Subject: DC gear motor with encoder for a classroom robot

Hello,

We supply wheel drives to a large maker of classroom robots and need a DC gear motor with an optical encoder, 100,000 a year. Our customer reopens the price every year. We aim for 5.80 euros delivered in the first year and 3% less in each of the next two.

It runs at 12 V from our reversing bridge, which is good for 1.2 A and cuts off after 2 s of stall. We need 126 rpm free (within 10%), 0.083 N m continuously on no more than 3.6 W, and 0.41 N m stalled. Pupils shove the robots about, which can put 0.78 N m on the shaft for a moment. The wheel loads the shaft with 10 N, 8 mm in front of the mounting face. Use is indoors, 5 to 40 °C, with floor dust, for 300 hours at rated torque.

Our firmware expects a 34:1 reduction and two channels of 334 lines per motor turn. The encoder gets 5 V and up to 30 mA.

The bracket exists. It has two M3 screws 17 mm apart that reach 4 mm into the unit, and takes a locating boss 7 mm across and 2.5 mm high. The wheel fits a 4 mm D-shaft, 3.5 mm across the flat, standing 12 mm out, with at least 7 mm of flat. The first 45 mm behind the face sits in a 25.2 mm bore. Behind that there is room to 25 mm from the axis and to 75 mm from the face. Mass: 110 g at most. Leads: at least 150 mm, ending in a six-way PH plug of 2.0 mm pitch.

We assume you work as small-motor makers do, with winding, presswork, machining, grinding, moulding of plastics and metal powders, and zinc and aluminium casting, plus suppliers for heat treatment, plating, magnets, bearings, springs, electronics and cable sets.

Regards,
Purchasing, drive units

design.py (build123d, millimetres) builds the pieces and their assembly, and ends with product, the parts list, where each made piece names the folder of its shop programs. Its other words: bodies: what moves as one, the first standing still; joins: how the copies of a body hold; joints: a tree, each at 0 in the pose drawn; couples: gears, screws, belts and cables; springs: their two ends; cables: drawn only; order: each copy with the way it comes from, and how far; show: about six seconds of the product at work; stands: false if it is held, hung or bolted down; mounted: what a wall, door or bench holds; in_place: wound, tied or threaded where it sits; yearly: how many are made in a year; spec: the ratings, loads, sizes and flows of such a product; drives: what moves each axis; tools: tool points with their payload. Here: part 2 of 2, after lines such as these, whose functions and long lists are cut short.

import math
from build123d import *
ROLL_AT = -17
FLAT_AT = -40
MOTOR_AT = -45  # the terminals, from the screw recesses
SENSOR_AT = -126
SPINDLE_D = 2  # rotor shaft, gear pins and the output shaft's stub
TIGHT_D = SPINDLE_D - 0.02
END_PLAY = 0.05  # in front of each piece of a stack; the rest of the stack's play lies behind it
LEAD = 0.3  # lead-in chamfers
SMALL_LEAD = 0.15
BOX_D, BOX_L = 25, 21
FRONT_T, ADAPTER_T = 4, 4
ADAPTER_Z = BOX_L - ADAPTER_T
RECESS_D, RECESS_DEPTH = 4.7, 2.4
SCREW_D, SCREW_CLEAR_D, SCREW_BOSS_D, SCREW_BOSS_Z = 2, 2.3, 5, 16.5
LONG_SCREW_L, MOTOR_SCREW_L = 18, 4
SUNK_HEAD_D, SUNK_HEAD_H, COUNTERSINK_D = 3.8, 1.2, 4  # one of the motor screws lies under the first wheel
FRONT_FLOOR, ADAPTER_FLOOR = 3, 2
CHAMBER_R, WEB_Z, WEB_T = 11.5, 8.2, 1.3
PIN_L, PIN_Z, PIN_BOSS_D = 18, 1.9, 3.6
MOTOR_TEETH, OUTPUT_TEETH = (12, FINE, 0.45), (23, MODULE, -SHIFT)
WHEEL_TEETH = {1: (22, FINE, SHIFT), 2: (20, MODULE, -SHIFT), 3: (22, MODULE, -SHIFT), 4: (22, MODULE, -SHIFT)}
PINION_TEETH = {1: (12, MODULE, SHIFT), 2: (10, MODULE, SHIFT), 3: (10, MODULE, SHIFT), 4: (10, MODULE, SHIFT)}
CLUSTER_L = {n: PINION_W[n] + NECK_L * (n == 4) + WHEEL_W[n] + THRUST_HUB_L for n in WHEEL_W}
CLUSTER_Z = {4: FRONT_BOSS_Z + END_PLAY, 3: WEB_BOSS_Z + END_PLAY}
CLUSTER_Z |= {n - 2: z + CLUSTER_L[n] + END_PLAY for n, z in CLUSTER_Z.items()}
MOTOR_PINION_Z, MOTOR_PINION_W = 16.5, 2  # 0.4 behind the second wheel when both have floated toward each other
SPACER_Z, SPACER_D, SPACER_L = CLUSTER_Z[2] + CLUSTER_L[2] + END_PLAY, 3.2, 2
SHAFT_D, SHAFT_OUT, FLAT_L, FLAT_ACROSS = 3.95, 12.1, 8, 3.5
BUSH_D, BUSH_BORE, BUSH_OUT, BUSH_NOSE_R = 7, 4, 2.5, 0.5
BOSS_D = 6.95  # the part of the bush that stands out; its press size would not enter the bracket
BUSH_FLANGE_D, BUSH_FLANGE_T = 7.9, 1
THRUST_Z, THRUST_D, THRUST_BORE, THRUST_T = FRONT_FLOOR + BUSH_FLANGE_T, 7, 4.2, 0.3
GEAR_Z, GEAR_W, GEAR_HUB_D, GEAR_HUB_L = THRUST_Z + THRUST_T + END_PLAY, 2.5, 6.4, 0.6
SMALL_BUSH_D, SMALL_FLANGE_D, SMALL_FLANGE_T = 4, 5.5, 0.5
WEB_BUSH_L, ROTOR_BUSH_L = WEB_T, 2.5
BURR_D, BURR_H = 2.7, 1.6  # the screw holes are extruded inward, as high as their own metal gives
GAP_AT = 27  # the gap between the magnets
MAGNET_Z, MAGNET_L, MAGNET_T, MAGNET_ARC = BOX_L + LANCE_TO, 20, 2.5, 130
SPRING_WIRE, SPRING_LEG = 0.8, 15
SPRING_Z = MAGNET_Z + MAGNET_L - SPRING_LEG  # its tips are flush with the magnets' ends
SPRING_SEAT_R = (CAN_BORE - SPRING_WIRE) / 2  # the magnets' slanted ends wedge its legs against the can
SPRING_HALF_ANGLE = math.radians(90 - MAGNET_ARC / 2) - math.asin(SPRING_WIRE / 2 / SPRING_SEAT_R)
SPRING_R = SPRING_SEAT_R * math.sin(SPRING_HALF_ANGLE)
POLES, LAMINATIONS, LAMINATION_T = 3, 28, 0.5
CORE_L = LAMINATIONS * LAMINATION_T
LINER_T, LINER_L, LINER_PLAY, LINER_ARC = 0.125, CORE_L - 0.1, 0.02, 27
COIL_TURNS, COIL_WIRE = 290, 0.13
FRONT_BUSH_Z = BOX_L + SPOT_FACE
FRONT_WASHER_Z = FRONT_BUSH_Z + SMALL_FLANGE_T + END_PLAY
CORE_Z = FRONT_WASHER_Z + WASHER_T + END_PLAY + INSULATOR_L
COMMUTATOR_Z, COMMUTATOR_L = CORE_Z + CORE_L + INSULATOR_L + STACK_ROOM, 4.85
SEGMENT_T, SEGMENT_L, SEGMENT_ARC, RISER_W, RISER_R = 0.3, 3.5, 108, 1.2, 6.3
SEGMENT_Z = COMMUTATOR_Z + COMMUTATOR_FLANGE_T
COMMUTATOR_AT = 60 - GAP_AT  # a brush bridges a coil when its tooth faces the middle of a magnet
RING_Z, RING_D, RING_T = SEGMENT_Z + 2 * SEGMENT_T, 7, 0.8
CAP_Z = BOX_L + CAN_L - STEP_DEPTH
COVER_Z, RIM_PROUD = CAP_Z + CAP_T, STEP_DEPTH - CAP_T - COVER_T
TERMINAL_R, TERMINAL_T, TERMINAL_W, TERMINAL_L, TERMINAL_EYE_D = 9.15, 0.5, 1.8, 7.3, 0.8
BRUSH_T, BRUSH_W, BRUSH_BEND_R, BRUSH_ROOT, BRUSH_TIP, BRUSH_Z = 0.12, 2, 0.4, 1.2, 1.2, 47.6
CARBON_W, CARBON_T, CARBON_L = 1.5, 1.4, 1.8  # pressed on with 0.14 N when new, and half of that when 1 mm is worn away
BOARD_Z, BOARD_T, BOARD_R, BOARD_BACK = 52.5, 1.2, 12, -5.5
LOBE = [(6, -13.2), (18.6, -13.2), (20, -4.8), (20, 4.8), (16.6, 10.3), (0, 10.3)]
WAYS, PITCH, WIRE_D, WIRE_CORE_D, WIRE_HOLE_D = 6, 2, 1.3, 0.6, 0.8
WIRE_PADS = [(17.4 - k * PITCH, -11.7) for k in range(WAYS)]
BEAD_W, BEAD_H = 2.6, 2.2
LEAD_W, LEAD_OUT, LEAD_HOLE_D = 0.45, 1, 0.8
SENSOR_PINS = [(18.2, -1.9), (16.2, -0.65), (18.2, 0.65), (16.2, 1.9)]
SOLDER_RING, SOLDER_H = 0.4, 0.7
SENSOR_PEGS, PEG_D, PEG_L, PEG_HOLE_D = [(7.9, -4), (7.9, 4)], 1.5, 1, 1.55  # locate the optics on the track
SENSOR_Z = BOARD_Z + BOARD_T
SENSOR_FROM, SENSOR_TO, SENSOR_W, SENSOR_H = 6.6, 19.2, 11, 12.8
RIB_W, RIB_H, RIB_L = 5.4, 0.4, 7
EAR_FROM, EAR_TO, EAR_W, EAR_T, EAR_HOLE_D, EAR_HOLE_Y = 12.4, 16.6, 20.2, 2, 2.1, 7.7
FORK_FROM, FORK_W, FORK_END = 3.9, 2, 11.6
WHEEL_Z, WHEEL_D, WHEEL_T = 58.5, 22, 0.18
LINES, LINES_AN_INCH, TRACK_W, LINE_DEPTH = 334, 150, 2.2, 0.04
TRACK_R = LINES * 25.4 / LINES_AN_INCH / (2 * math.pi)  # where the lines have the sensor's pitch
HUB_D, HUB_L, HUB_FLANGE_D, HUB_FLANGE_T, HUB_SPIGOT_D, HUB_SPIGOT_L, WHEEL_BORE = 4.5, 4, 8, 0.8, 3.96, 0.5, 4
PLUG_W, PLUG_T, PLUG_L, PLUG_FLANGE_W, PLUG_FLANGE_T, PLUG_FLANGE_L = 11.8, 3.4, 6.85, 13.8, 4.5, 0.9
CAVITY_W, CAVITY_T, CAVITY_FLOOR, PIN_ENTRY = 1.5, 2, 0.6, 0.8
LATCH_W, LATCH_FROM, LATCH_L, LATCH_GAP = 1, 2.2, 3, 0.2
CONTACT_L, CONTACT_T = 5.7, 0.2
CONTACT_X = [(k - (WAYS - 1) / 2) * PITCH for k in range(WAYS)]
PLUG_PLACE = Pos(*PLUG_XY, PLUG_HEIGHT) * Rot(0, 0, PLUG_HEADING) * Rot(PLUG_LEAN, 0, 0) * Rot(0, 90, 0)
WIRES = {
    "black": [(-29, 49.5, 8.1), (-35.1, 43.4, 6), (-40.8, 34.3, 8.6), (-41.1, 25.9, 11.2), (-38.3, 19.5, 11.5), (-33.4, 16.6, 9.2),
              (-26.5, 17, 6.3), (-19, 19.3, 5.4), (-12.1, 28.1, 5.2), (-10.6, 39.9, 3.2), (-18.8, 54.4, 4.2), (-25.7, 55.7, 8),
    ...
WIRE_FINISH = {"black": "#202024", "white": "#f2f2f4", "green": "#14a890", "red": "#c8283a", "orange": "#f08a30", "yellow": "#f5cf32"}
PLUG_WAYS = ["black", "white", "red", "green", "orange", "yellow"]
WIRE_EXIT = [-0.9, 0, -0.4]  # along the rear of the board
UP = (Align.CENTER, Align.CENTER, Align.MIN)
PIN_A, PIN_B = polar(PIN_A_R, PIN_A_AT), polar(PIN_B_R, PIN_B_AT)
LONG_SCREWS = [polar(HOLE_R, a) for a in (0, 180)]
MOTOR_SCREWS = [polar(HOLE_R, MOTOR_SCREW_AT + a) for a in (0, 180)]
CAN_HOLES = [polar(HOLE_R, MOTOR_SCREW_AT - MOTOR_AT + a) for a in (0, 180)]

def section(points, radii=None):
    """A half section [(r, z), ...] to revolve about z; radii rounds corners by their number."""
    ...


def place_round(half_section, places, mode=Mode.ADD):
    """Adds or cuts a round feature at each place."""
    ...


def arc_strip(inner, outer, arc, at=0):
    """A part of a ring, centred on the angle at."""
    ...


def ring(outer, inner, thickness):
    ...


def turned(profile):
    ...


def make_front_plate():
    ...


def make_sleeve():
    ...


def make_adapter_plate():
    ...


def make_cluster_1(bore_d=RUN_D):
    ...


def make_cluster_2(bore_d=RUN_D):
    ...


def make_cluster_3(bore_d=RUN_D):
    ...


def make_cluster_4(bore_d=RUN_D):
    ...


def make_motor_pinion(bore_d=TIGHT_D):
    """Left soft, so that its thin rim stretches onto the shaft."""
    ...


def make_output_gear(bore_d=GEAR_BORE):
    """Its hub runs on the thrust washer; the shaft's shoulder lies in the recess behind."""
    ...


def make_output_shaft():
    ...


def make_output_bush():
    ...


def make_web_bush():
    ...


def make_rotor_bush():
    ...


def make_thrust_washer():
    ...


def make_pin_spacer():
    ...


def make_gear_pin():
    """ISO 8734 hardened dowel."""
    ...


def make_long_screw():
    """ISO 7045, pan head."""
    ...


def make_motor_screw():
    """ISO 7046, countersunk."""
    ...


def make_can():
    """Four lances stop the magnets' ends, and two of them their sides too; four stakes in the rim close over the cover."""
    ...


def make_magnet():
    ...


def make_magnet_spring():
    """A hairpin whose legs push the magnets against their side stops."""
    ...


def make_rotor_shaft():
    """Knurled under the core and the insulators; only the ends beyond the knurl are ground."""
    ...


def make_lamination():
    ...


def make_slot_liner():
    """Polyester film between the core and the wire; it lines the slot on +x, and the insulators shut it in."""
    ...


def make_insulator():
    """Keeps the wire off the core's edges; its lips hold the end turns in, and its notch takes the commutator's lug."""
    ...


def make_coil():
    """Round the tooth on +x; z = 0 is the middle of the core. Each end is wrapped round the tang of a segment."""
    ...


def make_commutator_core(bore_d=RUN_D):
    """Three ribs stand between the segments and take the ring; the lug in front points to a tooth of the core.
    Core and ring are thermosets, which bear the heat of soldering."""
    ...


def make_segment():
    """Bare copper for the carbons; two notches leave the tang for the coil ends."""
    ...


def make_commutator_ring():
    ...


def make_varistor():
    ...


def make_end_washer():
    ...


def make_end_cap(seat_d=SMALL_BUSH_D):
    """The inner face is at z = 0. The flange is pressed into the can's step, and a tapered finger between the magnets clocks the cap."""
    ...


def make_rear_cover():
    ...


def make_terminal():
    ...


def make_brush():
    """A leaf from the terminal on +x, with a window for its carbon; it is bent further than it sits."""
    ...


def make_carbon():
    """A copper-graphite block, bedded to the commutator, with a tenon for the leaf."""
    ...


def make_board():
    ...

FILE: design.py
def make_sensor():
    """Two-channel transmissive module; the wheel runs in its fork."""
    beside = (Align.MIN, Align.CENTER, Align.MIN)
    with BuildPart() as part:
        with Locations((SENSOR_FROM, 0)):
            Box(SENSOR_TO - SENSOR_FROM, SENSOR_W, SENSOR_H, align=beside)
        extrude(section([(SENSOR_TO, 0), (SENSOR_TO + RIB_H, 0), (SENSOR_TO + RIB_H, RIB_L), (SENSOR_TO, SENSOR_H)]), RIB_W / 2, both=True)
        with BuildSketch():
            Polygon((EAR_FROM, -EAR_W / 2), (EAR_TO, -EAR_W / 2), (SENSOR_TO, -SENSOR_W / 2), (SENSOR_TO, SENSOR_W / 2),
                    (EAR_TO, EAR_W / 2), (EAR_FROM, EAR_W / 2), align=None)
            with Locations(*[((EAR_FROM + EAR_TO) / 2, side * EAR_HOLE_Y) for side in (-1, 1)]):
                Circle(EAR_HOLE_D / 2, mode=Mode.SUBTRACT)  # spare, as the module is sold
        extrude(amount=EAR_T)
        place_round(section([(0, 0), (0, -PEG_L), (PEG_D / 2 - LEAD, -PEG_L), (PEG_D / 2, LEAD - PEG_L), (PEG_D / 2, 0)]), SENSOR_PEGS)
        with Locations((0, 0, FORK_FROM)):
            Box(FORK_END, SENSOR_W, FORK_W, align=beside, mode=Mode.SUBTRACT)
    return part.part


def make_sensor_lead():
    """A pin of the sensor, soldered on the front of the board."""
    return turned([(0, -LEAD_OUT), (LEAD_W / 2, -LEAD_OUT), (LEAD_W / 2, BOARD_T), (0, BOARD_T)])


def solder(d):
    """The fillet round a lead or wire on the front of the board."""
    r = d / 2
    return turned([(r, 0), (r + SOLDER_RING, 0), (r + SOLDER_RING, SOLDER_H / 5), (r + SOLDER_RING / 4, SOLDER_H), (r, SOLDER_H)])


def make_lead_solder():
    return solder(LEAD_W)


def make_wire_solder():
    return solder(WIRE_CORE_D)


def make_relief_bead():
    """Hot-melt over the wires where they leave their pads, so that they flex beyond the solder."""
    (first, y), (last, _) = WIRE_PADS[0], WIRE_PADS[-1]
    edge = LOBE[0][1]
    with BuildPart() as part:
        with Locations(((first + last) / 2, edge + BEAD_W / 2)):
            Box(first - last + PITCH, BEAD_W, BEAD_H, align=UP)
        fillet(part.edges().filter_by(lambda e: e.center().Z > 0), BEAD_H / 4)
        with BuildSketch(Plane.XZ.offset(-y - WIRE_D / 2)):
            with Locations(*[(x, 0) for x, _ in WIRE_PADS]):
                SlotOverall(2 * WIRE_D, WIRE_D, rotation=90)
        extrude(amount=BEAD_W, mode=Mode.SUBTRACT)
    return part.part


def hub_profile():
    """The wheel's seat is at z = 0."""
    inner, body, flange, spigot = TIGHT_D / 2, HUB_D / 2, HUB_FLANGE_D / 2, HUB_SPIGOT_D / 2
    return [(inner + SMALL_LEAD, -HUB_L), (body - LEAD, -HUB_L), (body, LEAD - HUB_L), (body, -HUB_FLANGE_T), (flange, -HUB_FLANGE_T), (flange, 0),
            (spigot, 0), (spigot, HUB_SPIGOT_L), (inner, HUB_SPIGOT_L), (inner, SMALL_LEAD - HUB_L)]


def make_hub():
    return turned(hub_profile())


def make_code_wheel():
    """Clear film with opaque lines as wide as their gaps."""
    half, floor = 360 / LINES / 4, WHEEL_T - LINE_DEPTH
    with BuildPart() as part:
        add(ring(WHEEL_D, WHEEL_BORE, WHEEL_T))
        with BuildPart(mode=Mode.PRIVATE) as line:
            extrude(arc_strip(TRACK_R - TRACK_W / 2, TRACK_R + TRACK_W / 2, 2 * half), LINE_DEPTH, dir=(0, 0, 1))
        with Locations((0, 0, floor)), PolarLocations(0, LINES):
            add(line.part, mode=Mode.SUBTRACT)
    return part.part


def make_plug():
    """The mating face is at z = 0, the ways lie along x and the latches on -y."""
    with BuildPart() as part:
        Box(PLUG_W, PLUG_T, PLUG_L, align=UP)
        chamfer(part.edges().group_by(Axis.Z)[0], LEAD)
        with Locations((0, (PLUG_FLANGE_T - PLUG_T) / 2, PLUG_L - PLUG_FLANGE_L)):
            Box(PLUG_FLANGE_W, PLUG_FLANGE_T, PLUG_FLANGE_L, align=UP)
        with Locations((0, PLUG_FLANGE_T / 2, LEAD)), GridLocations(PITCH * (WAYS - 1), 0, 2, 1):
            Box(PIN_ENTRY, PLUG_FLANGE_T - PLUG_T, PLUG_L - LEAD, align=UP)  # keys
        with GridLocations(PITCH, 0, WAYS, 1):
            Box(PIN_ENTRY, PIN_ENTRY, CAVITY_FLOOR, align=UP, mode=Mode.SUBTRACT)
            with Locations((0, 0, CAVITY_FLOOR)):
                Box(CAVITY_W, CAVITY_T, PLUG_L, align=UP, mode=Mode.SUBTRACT)
        with BuildSketch(Plane.XZ.offset(CAVITY_T / 2)):
            with GridLocations(PITCH, 0, WAYS, 1):
                with Locations((0, LATCH_FROM - 2 * LATCH_GAP)):
                    Rectangle(LATCH_W + 2 * LATCH_GAP, LATCH_L + 2 * LATCH_GAP, align=(Align.CENTER, Align.MIN))
                with Locations((0, LATCH_FROM)):
                    Rectangle(LATCH_W, LATCH_L, align=(Align.CENTER, Align.MIN), mode=Mode.SUBTRACT)
        extrude(amount=PLUG_T, mode=Mode.SUBTRACT)
    return part.part


def make_contact():
    with BuildPart() as part:
        with BuildSketch():
            Rectangle(CAVITY_W, CAVITY_T)
            Rectangle(CAVITY_W - CONTACT_T, CAVITY_T - 2 * CONTACT_T, mode=Mode.SUBTRACT)
        extrude(amount=CONTACT_L)
    return part.part


# Places

UNIT = Location((0, 0, BOX_D / 2)) * Rot(-90, 0, 0) * Rot(0, 0, ROLL_AT)
AXIS = [0, 1, 0]  # to the rear


def at(z, turn=0, xy=(0, 0), flip=False):
    """A place in the unit: depth, turn about the axis, offset from it; flip points the piece's z to the front."""
    return UNIT * Pos(*xy, z) * Rot(0, 0, turn) * Rot(180 * flip, 0, 0)


def point(place, x=0, y=0, z=0):
    return [round(v, 3) for v in (place * Pos(x, y, z)).position]


def heading(turn):
    """The direction away from the axis at that angle."""
    return [round(v, 4) for v in (at(0, turn) * Pos(1, 0)).position - at(0).position]


def meshed(turn, centre, number, other_centre, other_number):
    """The turn of a gear whose teeth fall between those of the first."""
    line = math.degrees(math.atan2(other_centre[1] - centre[1], other_centre[0] - centre[0]))
    return line + 180 - 180 / other_number - (turn - line) * number / other_number


CLUSTER_XY = {1: PIN_A, 2: PIN_B, 3: PIN_A, 4: PIN_B}
CLUSTER_AT = {4: meshed(FLAT_AT, (0, 0), OUTPUT_TEETH[0], PIN_B, PINION_TEETH[4][0])}
for n in (3, 2, 1):
    CLUSTER_AT[n] = meshed(CLUSTER_AT[n + 1], CLUSTER_XY[n + 1], WHEEL_TEETH[n + 1][0], CLUSTER_XY[n], PINION_TEETH[n][0])
MOTOR_PINION_AT = meshed(CLUSTER_AT[1], PIN_A, WHEEL_TEETH[1][0], (0, 0), MOTOR_TEETH[0])
MOTOR_SCREW_Z = BOX_L - ADAPTER_FLOOR + (COUNTERSINK_D - SCREW_D) / 2 - SUNK_HEAD_H
ROTOR_AT = MOTOR_AT
POLES_AT = [ROTOR_AT + k * 360 / POLES for k in range(POLES)]
SPRING_PLACE = at(SPRING_Z, MOTOR_AT + GAP_AT) * Pos(SPRING_SEAT_R * math.cos(SPRING_HALF_ANGLE), 0)

if __name__ == "__main__":
    gear_pin, long_screw, motor_screw, rotor_bush = make_gear_pin(), make_long_screw(), make_motor_screw(), make_rotor_bush()
    magnet, lamination, insulator, coil, segment = make_magnet(), make_lamination(), make_insulator(), make_coil(), make_segment()
    end_washer, terminal, brush, sensor_lead, contact = make_end_washer(), make_terminal(), make_brush(), make_sensor_lead(), make_contact()
    slot_liner, carbon, lead_solder, wire_solder = make_slot_liner(), make_carbon(), make_lead_solder(), make_wire_solder()
    assembly = Compound(children=[
        at(0) * make_front_plate(),  # Front plate-1
        at(FRONT_FLOOR) * make_output_bush(),  # Output bush-1
        *[at(PIN_Z, xy=xy) * gear_pin for xy in (PIN_A, PIN_B)],  # Gear pin
        at(THRUST_Z) * make_thrust_washer(),  # Thrust washer-1
        at(0, FLAT_AT) * make_output_shaft(),  # Output shaft-1
        at(GEAR_Z, FLAT_AT) * make_output_gear(),  # Output gear-1
        at(FRONT_T) * make_sleeve(),  # Sleeve-1
        at(WEB_Z, flip=True) * make_web_bush(),  # Web bush-1
        at(CLUSTER_Z[4], CLUSTER_AT[4], PIN_B) * make_cluster_4(),  # Fourth cluster-1
        at(CLUSTER_Z[3], CLUSTER_AT[3], PIN_A) * make_cluster_3(),  # Third cluster-1
        at(CLUSTER_Z[2], CLUSTER_AT[2], PIN_B) * make_cluster_2(),  # Second cluster-1
        at(CLUSTER_Z[1], CLUSTER_AT[1], PIN_A) * make_cluster_1(),  # First cluster-1
        at(SPACER_Z, xy=PIN_B) * make_pin_spacer(),  # Pin spacer-1
        at(ADAPTER_Z) * make_adapter_plate(),  # Adapter plate-1
        *[at(RECESS_DEPTH, 30, xy, flip=True) * long_screw for xy in LONG_SCREWS],  # Long screw
        *[at(MOTOR_SCREW_Z, xy=xy, flip=True) * motor_screw for xy in MOTOR_SCREWS],  # Motor screw
        at(BOX_L, MOTOR_AT) * make_can(),  # Can-1
        at(FRONT_BUSH_Z) * rotor_bush,  # Rotor bush-1
        at(CAP_Z, flip=True) * rotor_bush,  # Rotor bush-2
        *[at(MAGNET_Z, MOTOR_AT + GAP_AT + side) * magnet for side in (90, -90)],  # Magnet
        SPRING_PLACE * make_magnet_spring(),  # Magnet spring-1
        at(MOTOR_PINION_Z) * make_rotor_shaft(),  # Rotor shaft-1
        at(MOTOR_PINION_Z, MOTOR_PINION_AT) * make_motor_pinion(),  # Motor pinion-1
        *[at(CORE_Z + k * LAMINATION_T, ROTOR_AT) * lamination for k in range(LAMINATIONS)],  # Lamination
        *[at(CORE_Z + (CORE_L - LINER_L) / 2, turn + 180 / POLES) * slot_liner for turn in POLES_AT],  # Slot liner
        at(CORE_Z, ROTOR_AT, flip=True) * insulator,  # Insulator-1
        at(CORE_Z + CORE_L, ROTOR_AT) * insulator,  # Insulator-2
        *[at(CORE_Z + CORE_L / 2, turn) * coil for turn in POLES_AT],  # Coil
        at(COMMUTATOR_Z, ROTOR_AT + COMMUTATOR_AT) * make_commutator_core(),  # Commutator core-1
        *[at(SEGMENT_Z, turn + COMMUTATOR_AT) * segment for turn in POLES_AT],  # Segment
        at(RING_Z) * make_commutator_ring(),  # Commutator ring-1
        at(SEGMENT_Z + SEGMENT_T) * make_varistor(),  # Varistor-1
        *[at(z) * end_washer for z in (FRONT_WASHER_Z, COMMUTATOR_Z + COMMUTATOR_L + END_PLAY)],  # End washer
        at(CAP_Z, MOTOR_AT) * make_end_cap(),  # End cap-1
        at(COVER_Z, MOTOR_AT) * make_rear_cover(),  # Rear cover-1
        *[at(CAP_Z, MOTOR_AT + half) * Pos(TERMINAL_R, 0) * terminal for half in (0, 180)],  # Terminal
        *[at(BRUSH_Z, MOTOR_AT + half) * brush for half in (0, 180)],  # Brush
        *[at(BRUSH_Z, MOTOR_AT + half) * carbon for half in (0, 180)],  # Carbon
        at(BOARD_Z, SENSOR_AT) * make_board(),  # Board-1
        at(SENSOR_Z, SENSOR_AT) * make_sensor(),  # Sensor-1
        *[at(BOARD_Z, SENSOR_AT) * Pos(*xy) * sensor_lead for xy in SENSOR_PINS],  # Sensor lead
        *[at(BOARD_Z, SENSOR_AT) * Pos(*xy) * Rot(180, 0, 0) * lead_solder for xy in SENSOR_PINS],  # Lead solder
        *[at(BOARD_Z, SENSOR_AT) * Pos(*xy) * Rot(180, 0, 0) * wire_solder for xy in WIRE_PADS],  # Wire solder
        at(SENSOR_Z, SENSOR_AT) * make_relief_bead(),  # Relief bead-1
        at(WHEEL_Z) * make_hub(),  # Hub-1
        at(WHEEL_Z) * make_code_wheel(),  # Code wheel-1
        PLUG_PLACE * make_plug(),  # Plug-1
        *[PLUG_PLACE * Pos(x, 0, CAVITY_FLOOR) * contact for x in CONTACT_X],  # Contact
    ])


def made(name, material, finish, **more):
    return {name: {"folder": name.lower().replace(" ", "_"), "material": material, "finish": finish, **more}}


def put(*copies, way=AXIS, travel=25):
    return {"put": list(copies), "from": way, "travel": travel}


def numbered(name, count):
    return [f"{name}-{k + 1}" for k in range(count)]


def cable(body, d, finish, points, first, last):
    """A smooth run through the points, which starts and ends in the given directions."""
    steps = [(Vector(b) - Vector(a)).normalized() for a, b in zip(points, points[1:])]
    ways = [Vector(first), *[a + b for a, b in zip(steps, steps[1:])], Vector(last)]
    return {"d": d, "finish": finish, "through": [[body, list(p), [round(v, 3) for v in way.normalized()]] for p, way in zip(points, ways)]}


def wire(colour, pad):
    start = point(at(SENSOR_Z, SENSOR_AT), *pad, WIRE_D / 2)
    end, socket = [point(PLUG_PLACE, CONTACT_X[PLUG_WAYS.index(colour)], 0, z) for z in (CAVITY_FLOOR + CONTACT_L, 0)]
    return cable("housing", WIRE_D, f"{WIRE_FINISH[colour]} plastic", [start, *WIRES[colour], end], WIRE_EXIT, Vector(socket) - Vector(end))


def wire_end(pad):
    """The stripped and tinned core, soldered through its pad."""
    ends = [point(at(z, SENSOR_AT), *pad) for z in (BOARD_Z - LEAD_OUT, SENSOR_Z + WIRE_D / 2)]
    return cable("housing", WIRE_CORE_D, "tin", ends, AXIS, AXIS)


def sintered(bore_d, seat_d, length, sized=""):
    return {"bought": f"oil-impregnated sintered bronze flanged bush {bore_d:g} x {seat_d:g} x {length:g}{sized}", "material": "sintered bronze", "finish": "bronze"}


FRONT = [-v for v in AXIS]
GEAR_STEEL, CAST_FINISH = "alloy steel 42CrMo4", "zinc"
SENSOR, CONNECTOR = f"optical encoder module with locating pegs, two channels, {LINES_AN_INCH} lines an inch, 5 V 20 mA", "JST PHR-6 plug with SPH-002T contacts, 2 A"
CLUSTERS = {1: "First cluster", 2: "Second cluster", 3: "Third cluster", 4: "Fourth cluster"}
STACK, COILS, SEGMENTS = numbered("Lamination", LAMINATIONS), numbered("Coil", POLES), numbered("Segment", POLES)
LINERS, LEADS, CONTACTS = numbered("Slot liner", POLES), numbered("Sensor lead", len(SENSOR_PINS)), numbered("Contact", WAYS)
SOLDER = [*numbered("Lead solder", len(SENSOR_PINS)), *numbered("Wire solder", WAYS)]

product = {
    "name": "Gear motor, 12 V, 34:1, with optical encoder",
    "yearly": 100000,
    "pieces": {
        **made("Front plate", "zinc", CAST_FINISH),
        **made("Sleeve", "zinc", CAST_FINISH),
        **made("Adapter plate", "zinc", CAST_FINISH),
        **made("Thrust washer", "spring steel", "steel"),
        **made("Output shaft", "stainless steel 420", "stainless steel"),
        **made("Output gear", GEAR_STEEL, "steel"),
        **made("Motor pinion", GEAR_STEEL, "steel"),
        **{name: entry for n in CLUSTERS for name, entry in made(CLUSTERS[n], GEAR_STEEL, "steel").items()},
        **made("Pin spacer", "brass C360", "brass"),
        **made("Can", "steel DC01", "zinc steel", set=True,
               threads=[{"male": False, "d": SCREW_D, "pitch": 0.4, "from": [*xy, 0], "to": [*xy, BURR_H]} for xy in CAN_HOLES]),
        **made("Magnet spring", "spring steel", "steel", flexible=True),
        **made("Rotor shaft", "stainless steel 420", "stainless steel"),
        **made("Lamination", "electrical steel M400-50A", "steel"),
        **made("Insulator", "PA6", "#e8e4d8 plastic"),
        **made("Commutator core", "bakelite", "black plastic"),
        **made("Commutator ring", "phenolic laminate", "#7a4a28 plastic"),
        **made("Segment", "copper", "copper"),
        **made("End washer", "PET", "white plastic"),
        **made("End cap", "PBT-GF30", "#e8e4d8 plastic"),
        **made("Rear cover", "galvanised steel DX51D", "zinc steel"),
        **made("Terminal", "brass C260", "brass"),
        **made("Brush", "phosphor bronze", "bronze", flexible=True),
        **made("Board", "FR4", "#127a50 plastic"),
        **made("Hub", "brass C360", "brass"),
        "Output bush": sintered(BUSH_BORE, BUSH_D, BUSH_OUT + FRONT_FLOOR + BUSH_FLANGE_T, f", nose sized to {BOSS_D:g}"),
        "Web bush": sintered(SPINDLE_D, SMALL_BUSH_D, WEB_BUSH_L + SMALL_FLANGE_T),
        "Rotor bush": sintered(SPINDLE_D, SMALL_BUSH_D, ROTOR_BUSH_L + SMALL_FLANGE_T),
        "Gear pin": {"bought": f"hardened dowel pin ISO 8734 {SPINDLE_D} m6 x {PIN_L}, 60 HRC", "material": "bearing steel 100Cr6", "finish": "steel"},
        # All four screws go in with medium thread locker.
        "Long screw": {"bought": f"ISO7045 M{SCREW_D}x{LONG_SCREW_L}"},
        "Motor screw": {"bought": f"countersunk screw ISO 7046 M{SCREW_D}x{MOTOR_SCREW_L}, cross recess", "material": "bolt steel 23MnB4", "finish": "zinc steel",
                        "threads": [{"male": True, "d": SCREW_D, "pitch": 0.4, "from": [0, 0, -SUNK_HEAD_H], "to": [0, 0, -MOTOR_SCREW_L]}]},
        "Magnet": {"bought": "ferrite arc magnet Y30 for a 370 motor", "material": "ferrite", "finish": "#35353a plastic", "grams": 5.5},
        # The inserter cuts each liner from the roll and folds it on its way into the slot.
        "Slot liner": {"bought": f"polyester slot insulation film {LINER_T} x {LINER_L:g}, class B", "material": "PET", "finish": "white plastic", "grams": 0.05},
        "Coil": {"bought": f"enamelled copper wire {COIL_WIRE} mm, {COIL_TURNS} turns, 17.4 ohms", "material": "copper", "finish": "copper", "grams": 1.6},
        "Carbon": {"bought": f"copper-graphite carbon brush {CARBON_W} x {CARBON_T}, 1 A", "material": "copper graphite", "finish": "#3a3330 plastic", "grams": 0.02},
        "Varistor": {"bought": "ring varistor 30 V, three electrodes", "material": "ceramic", "finish": "#4a4a4e plastic", "grams": 0.1},
        "Sensor": {"bought": SENSOR, "material": "PC", "finish": "#2c2c31 plastic", "grams": 2},
        "Sensor lead": {"bought": SENSOR, "material": "copper", "finish": "tin"},
        "Lead solder": {"bought": "lead-free solder SAC305, 4 mg", "material": "tin", "finish": "tin", "grams": 0.004},
        "Wire solder": {"bought": "lead-free solder SAC305, 5 mg", "material": "tin", "finish": "tin", "grams": 0.005},
        "Relief bead": {"bought": "polyamide hot-melt resin", "material": "resin", "finish": "black plastic", "grams": 0.05},
        "Code wheel": {"bought": f"film code wheel {WHEEL_D} mm, {LINES} lines", "material": "PET", "finish": "#b4b2be plastic", "grams": 0.09},
        "Plug": {"bought": CONNECTOR, "material": "PA6", "finish": "white plastic", "grams": 0.2},
        "Contact": {"bought": CONNECTOR, "material": "phosphor bronze", "finish": "tin", "grams": 0.04},
    },
    "bodies": {
        "housing": ["Front plate-1"],
        "output": ["Output shaft-1", "Output gear-1"],
        **{f"cluster {n}": [f"{name}-1"] for n, name in CLUSTERS.items()},
        "rotor": ["Rotor shaft-1", "Motor pinion-1", *STACK, *LINERS, "Insulator-1", "Insulator-2", *COILS, "Commutator core-1", *SEGMENTS,
                  "Commutator ring-1", "Varistor-1", "End washer-1", "End washer-2", "Hub-1", "Code wheel-1"],
    },
    "joins": [
        *[[copy, "Front plate-1", "press"] for copy in ("Output bush-1", "Gear pin-1", "Gear pin-2")],
        ["Web bush-1", "Sleeve-1", "press"],
        ["Output gear-1", "Output shaft-1", "press"],
        ["Rotor bush-1", "Can-1", "press"],
        ["Rotor bush-2", "End cap-1", "press"],  # captive too, between its flange and the rotor's washer
        *[[f"Magnet-{k}", "Can-1", "glue"] for k in (1, 2)],
        ["End cap-1", "Can-1", "press"],  # captive too, between the step and the cover
        ["Can-1", "Rear cover-1", "stake"],
        *[[f"Terminal-{k}", "End cap-1", "press"] for k in (1, 2)],  # captive too, between its shoulder and the board
        *[[f"Brush-{k}", f"Terminal-{k}", "weld"] for k in (1, 2)],  # two resistance spots, before the pair goes into the cap
        *[[f"Carbon-{k}", f"Brush-{k}", "glue"] for k in (1, 2)],  # conductive epoxy round the tenon
        *[["Board-1", f"Terminal-{k}", "solder"] for k in (1, 2)],  # SAC305, as are all joints on the board and the armature
        *[[copy, "Board-1", "solder"] for copy in (*LEADS, *SOLDER)],
        ["Sensor-1", "Board-1", "glue"],  # takes knocks off the leads
        *[[copy, under, "press"] for under, copy in zip(STACK, STACK[1:])],
        *[[copy, "Rotor shaft-1", "press"] for copy in (*STACK, "Insulator-1", "Insulator-2", "Motor pinion-1", "Hub-1")],
        *[["Commutator core-1", copy, "glue"] for copy in ("Rotor shaft-1", *SEGMENTS)],  # heat-cured epoxy
        *[["Commutator ring-1", copy, "glue"] for copy in SEGMENTS],
        *[[copy, "Insulator-1", "tie"] for copy in COILS],  # each is wound round its tooth and both insulators
        *[[copy, SEGMENTS[k - back], "solder"] for k, copy in enumerate(COILS) for back in (0, 1)],
        *[["Varistor-1", copy, "solder"] for copy in SEGMENTS],
        ["Code wheel-1", "Hub-1", "glue"],
        ["Relief bead-1", "Board-1", "glue"],
    ],

    "joints": [
        {"name": "output", "type": "hinge", "on": "housing", "moves": "output", "at": point(at(0)), "axis": AXIS},
        *[{"name": f"cluster {n}", "type": "hinge", "on": "housing", "moves": f"cluster {n}",
           "at": point(at(CLUSTER_Z[n] + CLUSTER_L[n] / 2, xy=CLUSTER_XY[n])), "axis": AXIS} for n in (4, 3, 2, 1)],
        {"name": "rotor", "type": "hinge", "on": "housing", "moves": "rotor", "at": point(at(CORE_Z + CORE_L / 2)), "axis": AXIS},
    ],
    "couples": [
        {"follows": "cluster 4", "drive": "output", "ratio": -OUTPUT_TEETH[0] / PINION_TEETH[4][0], "between": ["Fourth cluster-1", "Output gear-1"]},
        *[{"follows": f"cluster {n}", "drive": f"cluster {n + 1}", "ratio": -WHEEL_TEETH[n + 1][0] / PINION_TEETH[n][0],
           "between": [f"{CLUSTERS[n]}-1", f"{CLUSTERS[n + 1]}-1"]} for n in (3, 2, 1)],
        {"follows": "rotor", "drive": "cluster 1", "ratio": -WHEEL_TEETH[1][0] / MOTOR_TEETH[0], "between": ["Motor pinion-1", "First cluster-1"]},
    ],
    "springs": [{"copy": "Magnet spring-1", "from": ["housing", point(SPRING_PLACE, 0, -SPRING_R, SPRING_LEG)],
                 "to": ["housing", point(SPRING_PLACE, 0, SPRING_R, SPRING_LEG)]}],
    "drives": [{"joint": "output", "by": ["Magnet-1", "Coil-1"], "rated": 0.083, "peak": 0.41, "speed": 756, "brake": False}],
    "tools": [{"on": "Output shaft-1", "at": point(at(FLAT_L / 2 - SHAFT_OUT, -ROLL_AT), 30), "payload_kg": 0.28}],
    # Motor rail: 12 V, 0.3 A loaded and 1 A stalled, from an outside H-bridge, which also brakes it and cuts it off in a stall.
    # The orange and yellow wires (26 AWG, 2 A) reach the board, its tracks the terminals, and the carbons the segments and the coils in delta.
    # Encoder rail: 5 V, 25 mA from the controller on the red and black wires; channels A and B return on the green and white ones.
    "cables": [
        *[wire(colour, pad) for colour, pad in zip(WIRES, WIRE_PADS)],
        *[wire_end(pad) for pad in WIRE_PADS],
    ],
    "order": [
        {"group": "commutator", "steps": [{"put": ["Commutator core-1"]}, put(*SEGMENTS, travel=6), put("Commutator ring-1", travel=6)]},
        # The blanking punch pushes each lamination onto the one before, so that the core leaves the die as one stack.
        {"group": "core", "steps": [{"put": STACK[:1]}, *[put(copy, travel=2) for copy in STACK[1:]]]},
        {"group": "armature", "steps": [
            {"put": ["Rotor shaft-1"]}, put("@core", travel=35), put("Insulator-1", way=FRONT), put(*LINERS, travel=35), put("Insulator-2"),
            put("@commutator"), *[{"put": [copy], "in_place": "wound"} for copy in COILS], put("Varistor-1"),
            put("End washer-1", way=FRONT), put("End washer-2")]},
        *[{"group": f"brush {k}", "steps": [
            {"put": [f"Terminal-{k}"]}, put(f"Brush-{k}", way=FRONT, travel=5), put(f"Carbon-{k}", way=heading(MOTOR_AT + half + 90), travel=2)]}
          for k, half in ((1, 0), (2, 180))],
        {"group": "cap", "steps": [{"put": ["End cap-1"]}, put("Rotor bush-2", way=FRONT), put("@brush 1", way=FRONT), put("@brush 2", way=FRONT)]},
        # The wires are soldered in before the bead is poured, and their contacts are crimped on before they latch into the plug.
        {"group": "board", "steps": [{"put": ["Board-1"]}, put("Sensor-1", *LEADS, travel=6), {"put": [*SOLDER, "Relief bead-1"], "in_place": "poured"}]},
        # Pinion and hub are pressed on while the shaft's other end stands on an anvil, so that no force passes through the armature.
        {"group": "motor", "steps": [
            {"put": ["Can-1"]}, put("Rotor bush-1", travel=35), put("Magnet-1", "Magnet-2", travel=35), put("Magnet spring-1", travel=35),
            put("@armature", travel=40), put("@cap"), put("Rear cover-1"), put("Motor pinion-1", way=FRONT, travel=8),
            put("@board", travel=10), put("Hub-1", travel=15), {"put": ["Code wheel-1"], "path": [[0, HUB_SPIGOT_L + 0.1, 0], [20, 0, -15]]},
            put("Adapter plate-1", way=FRONT, travel=10), put("Motor screw-1", "Motor screw-2", way=FRONT, travel=10)]},
        {"group": "output", "steps": [{"put": ["Output shaft-1"]}, put("Output gear-1", way=FRONT)]},
        {"group": "sleeve", "steps": [{"put": ["Sleeve-1"]}, put("Web bush-1", way=FRONT, travel=10)]},
        # Teeth and pins are greased as they go in.
        {"put": ["Front plate-1"]}, put("Output bush-1", travel=10), put("Gear pin-1", "Gear pin-2", travel=8), put("Thrust washer-1"),
        put("@output", travel=35), put("@sleeve"), *[put(f"{CLUSTERS[n]}-1") for n in (4, 3, 2, 1)], put("Pin spacer-1"),
        put("@motor", travel=10), put("Long screw-1", "Long screw-2", way=FRONT, travel=35),
        put("Plug-1", *CONTACTS, way=[0, 0, 1], travel=20),
    ],
    "show": [{"move": {"output": 720}, "seconds": 3, "steady": True}, {"move": {"output": 630}, "seconds": 1}, {"move": {"output": 0}, "seconds": 2}],
    "stands": False,
    "mounted": ["Front plate-1"],
    "spec": {"grams": 99, "volts": 12, "watts": 3.6, "mates": [["Front plate-1", "holes 17"]],
             "loads": [{"joint": "output", "newton_metres": 0.78}]},
}
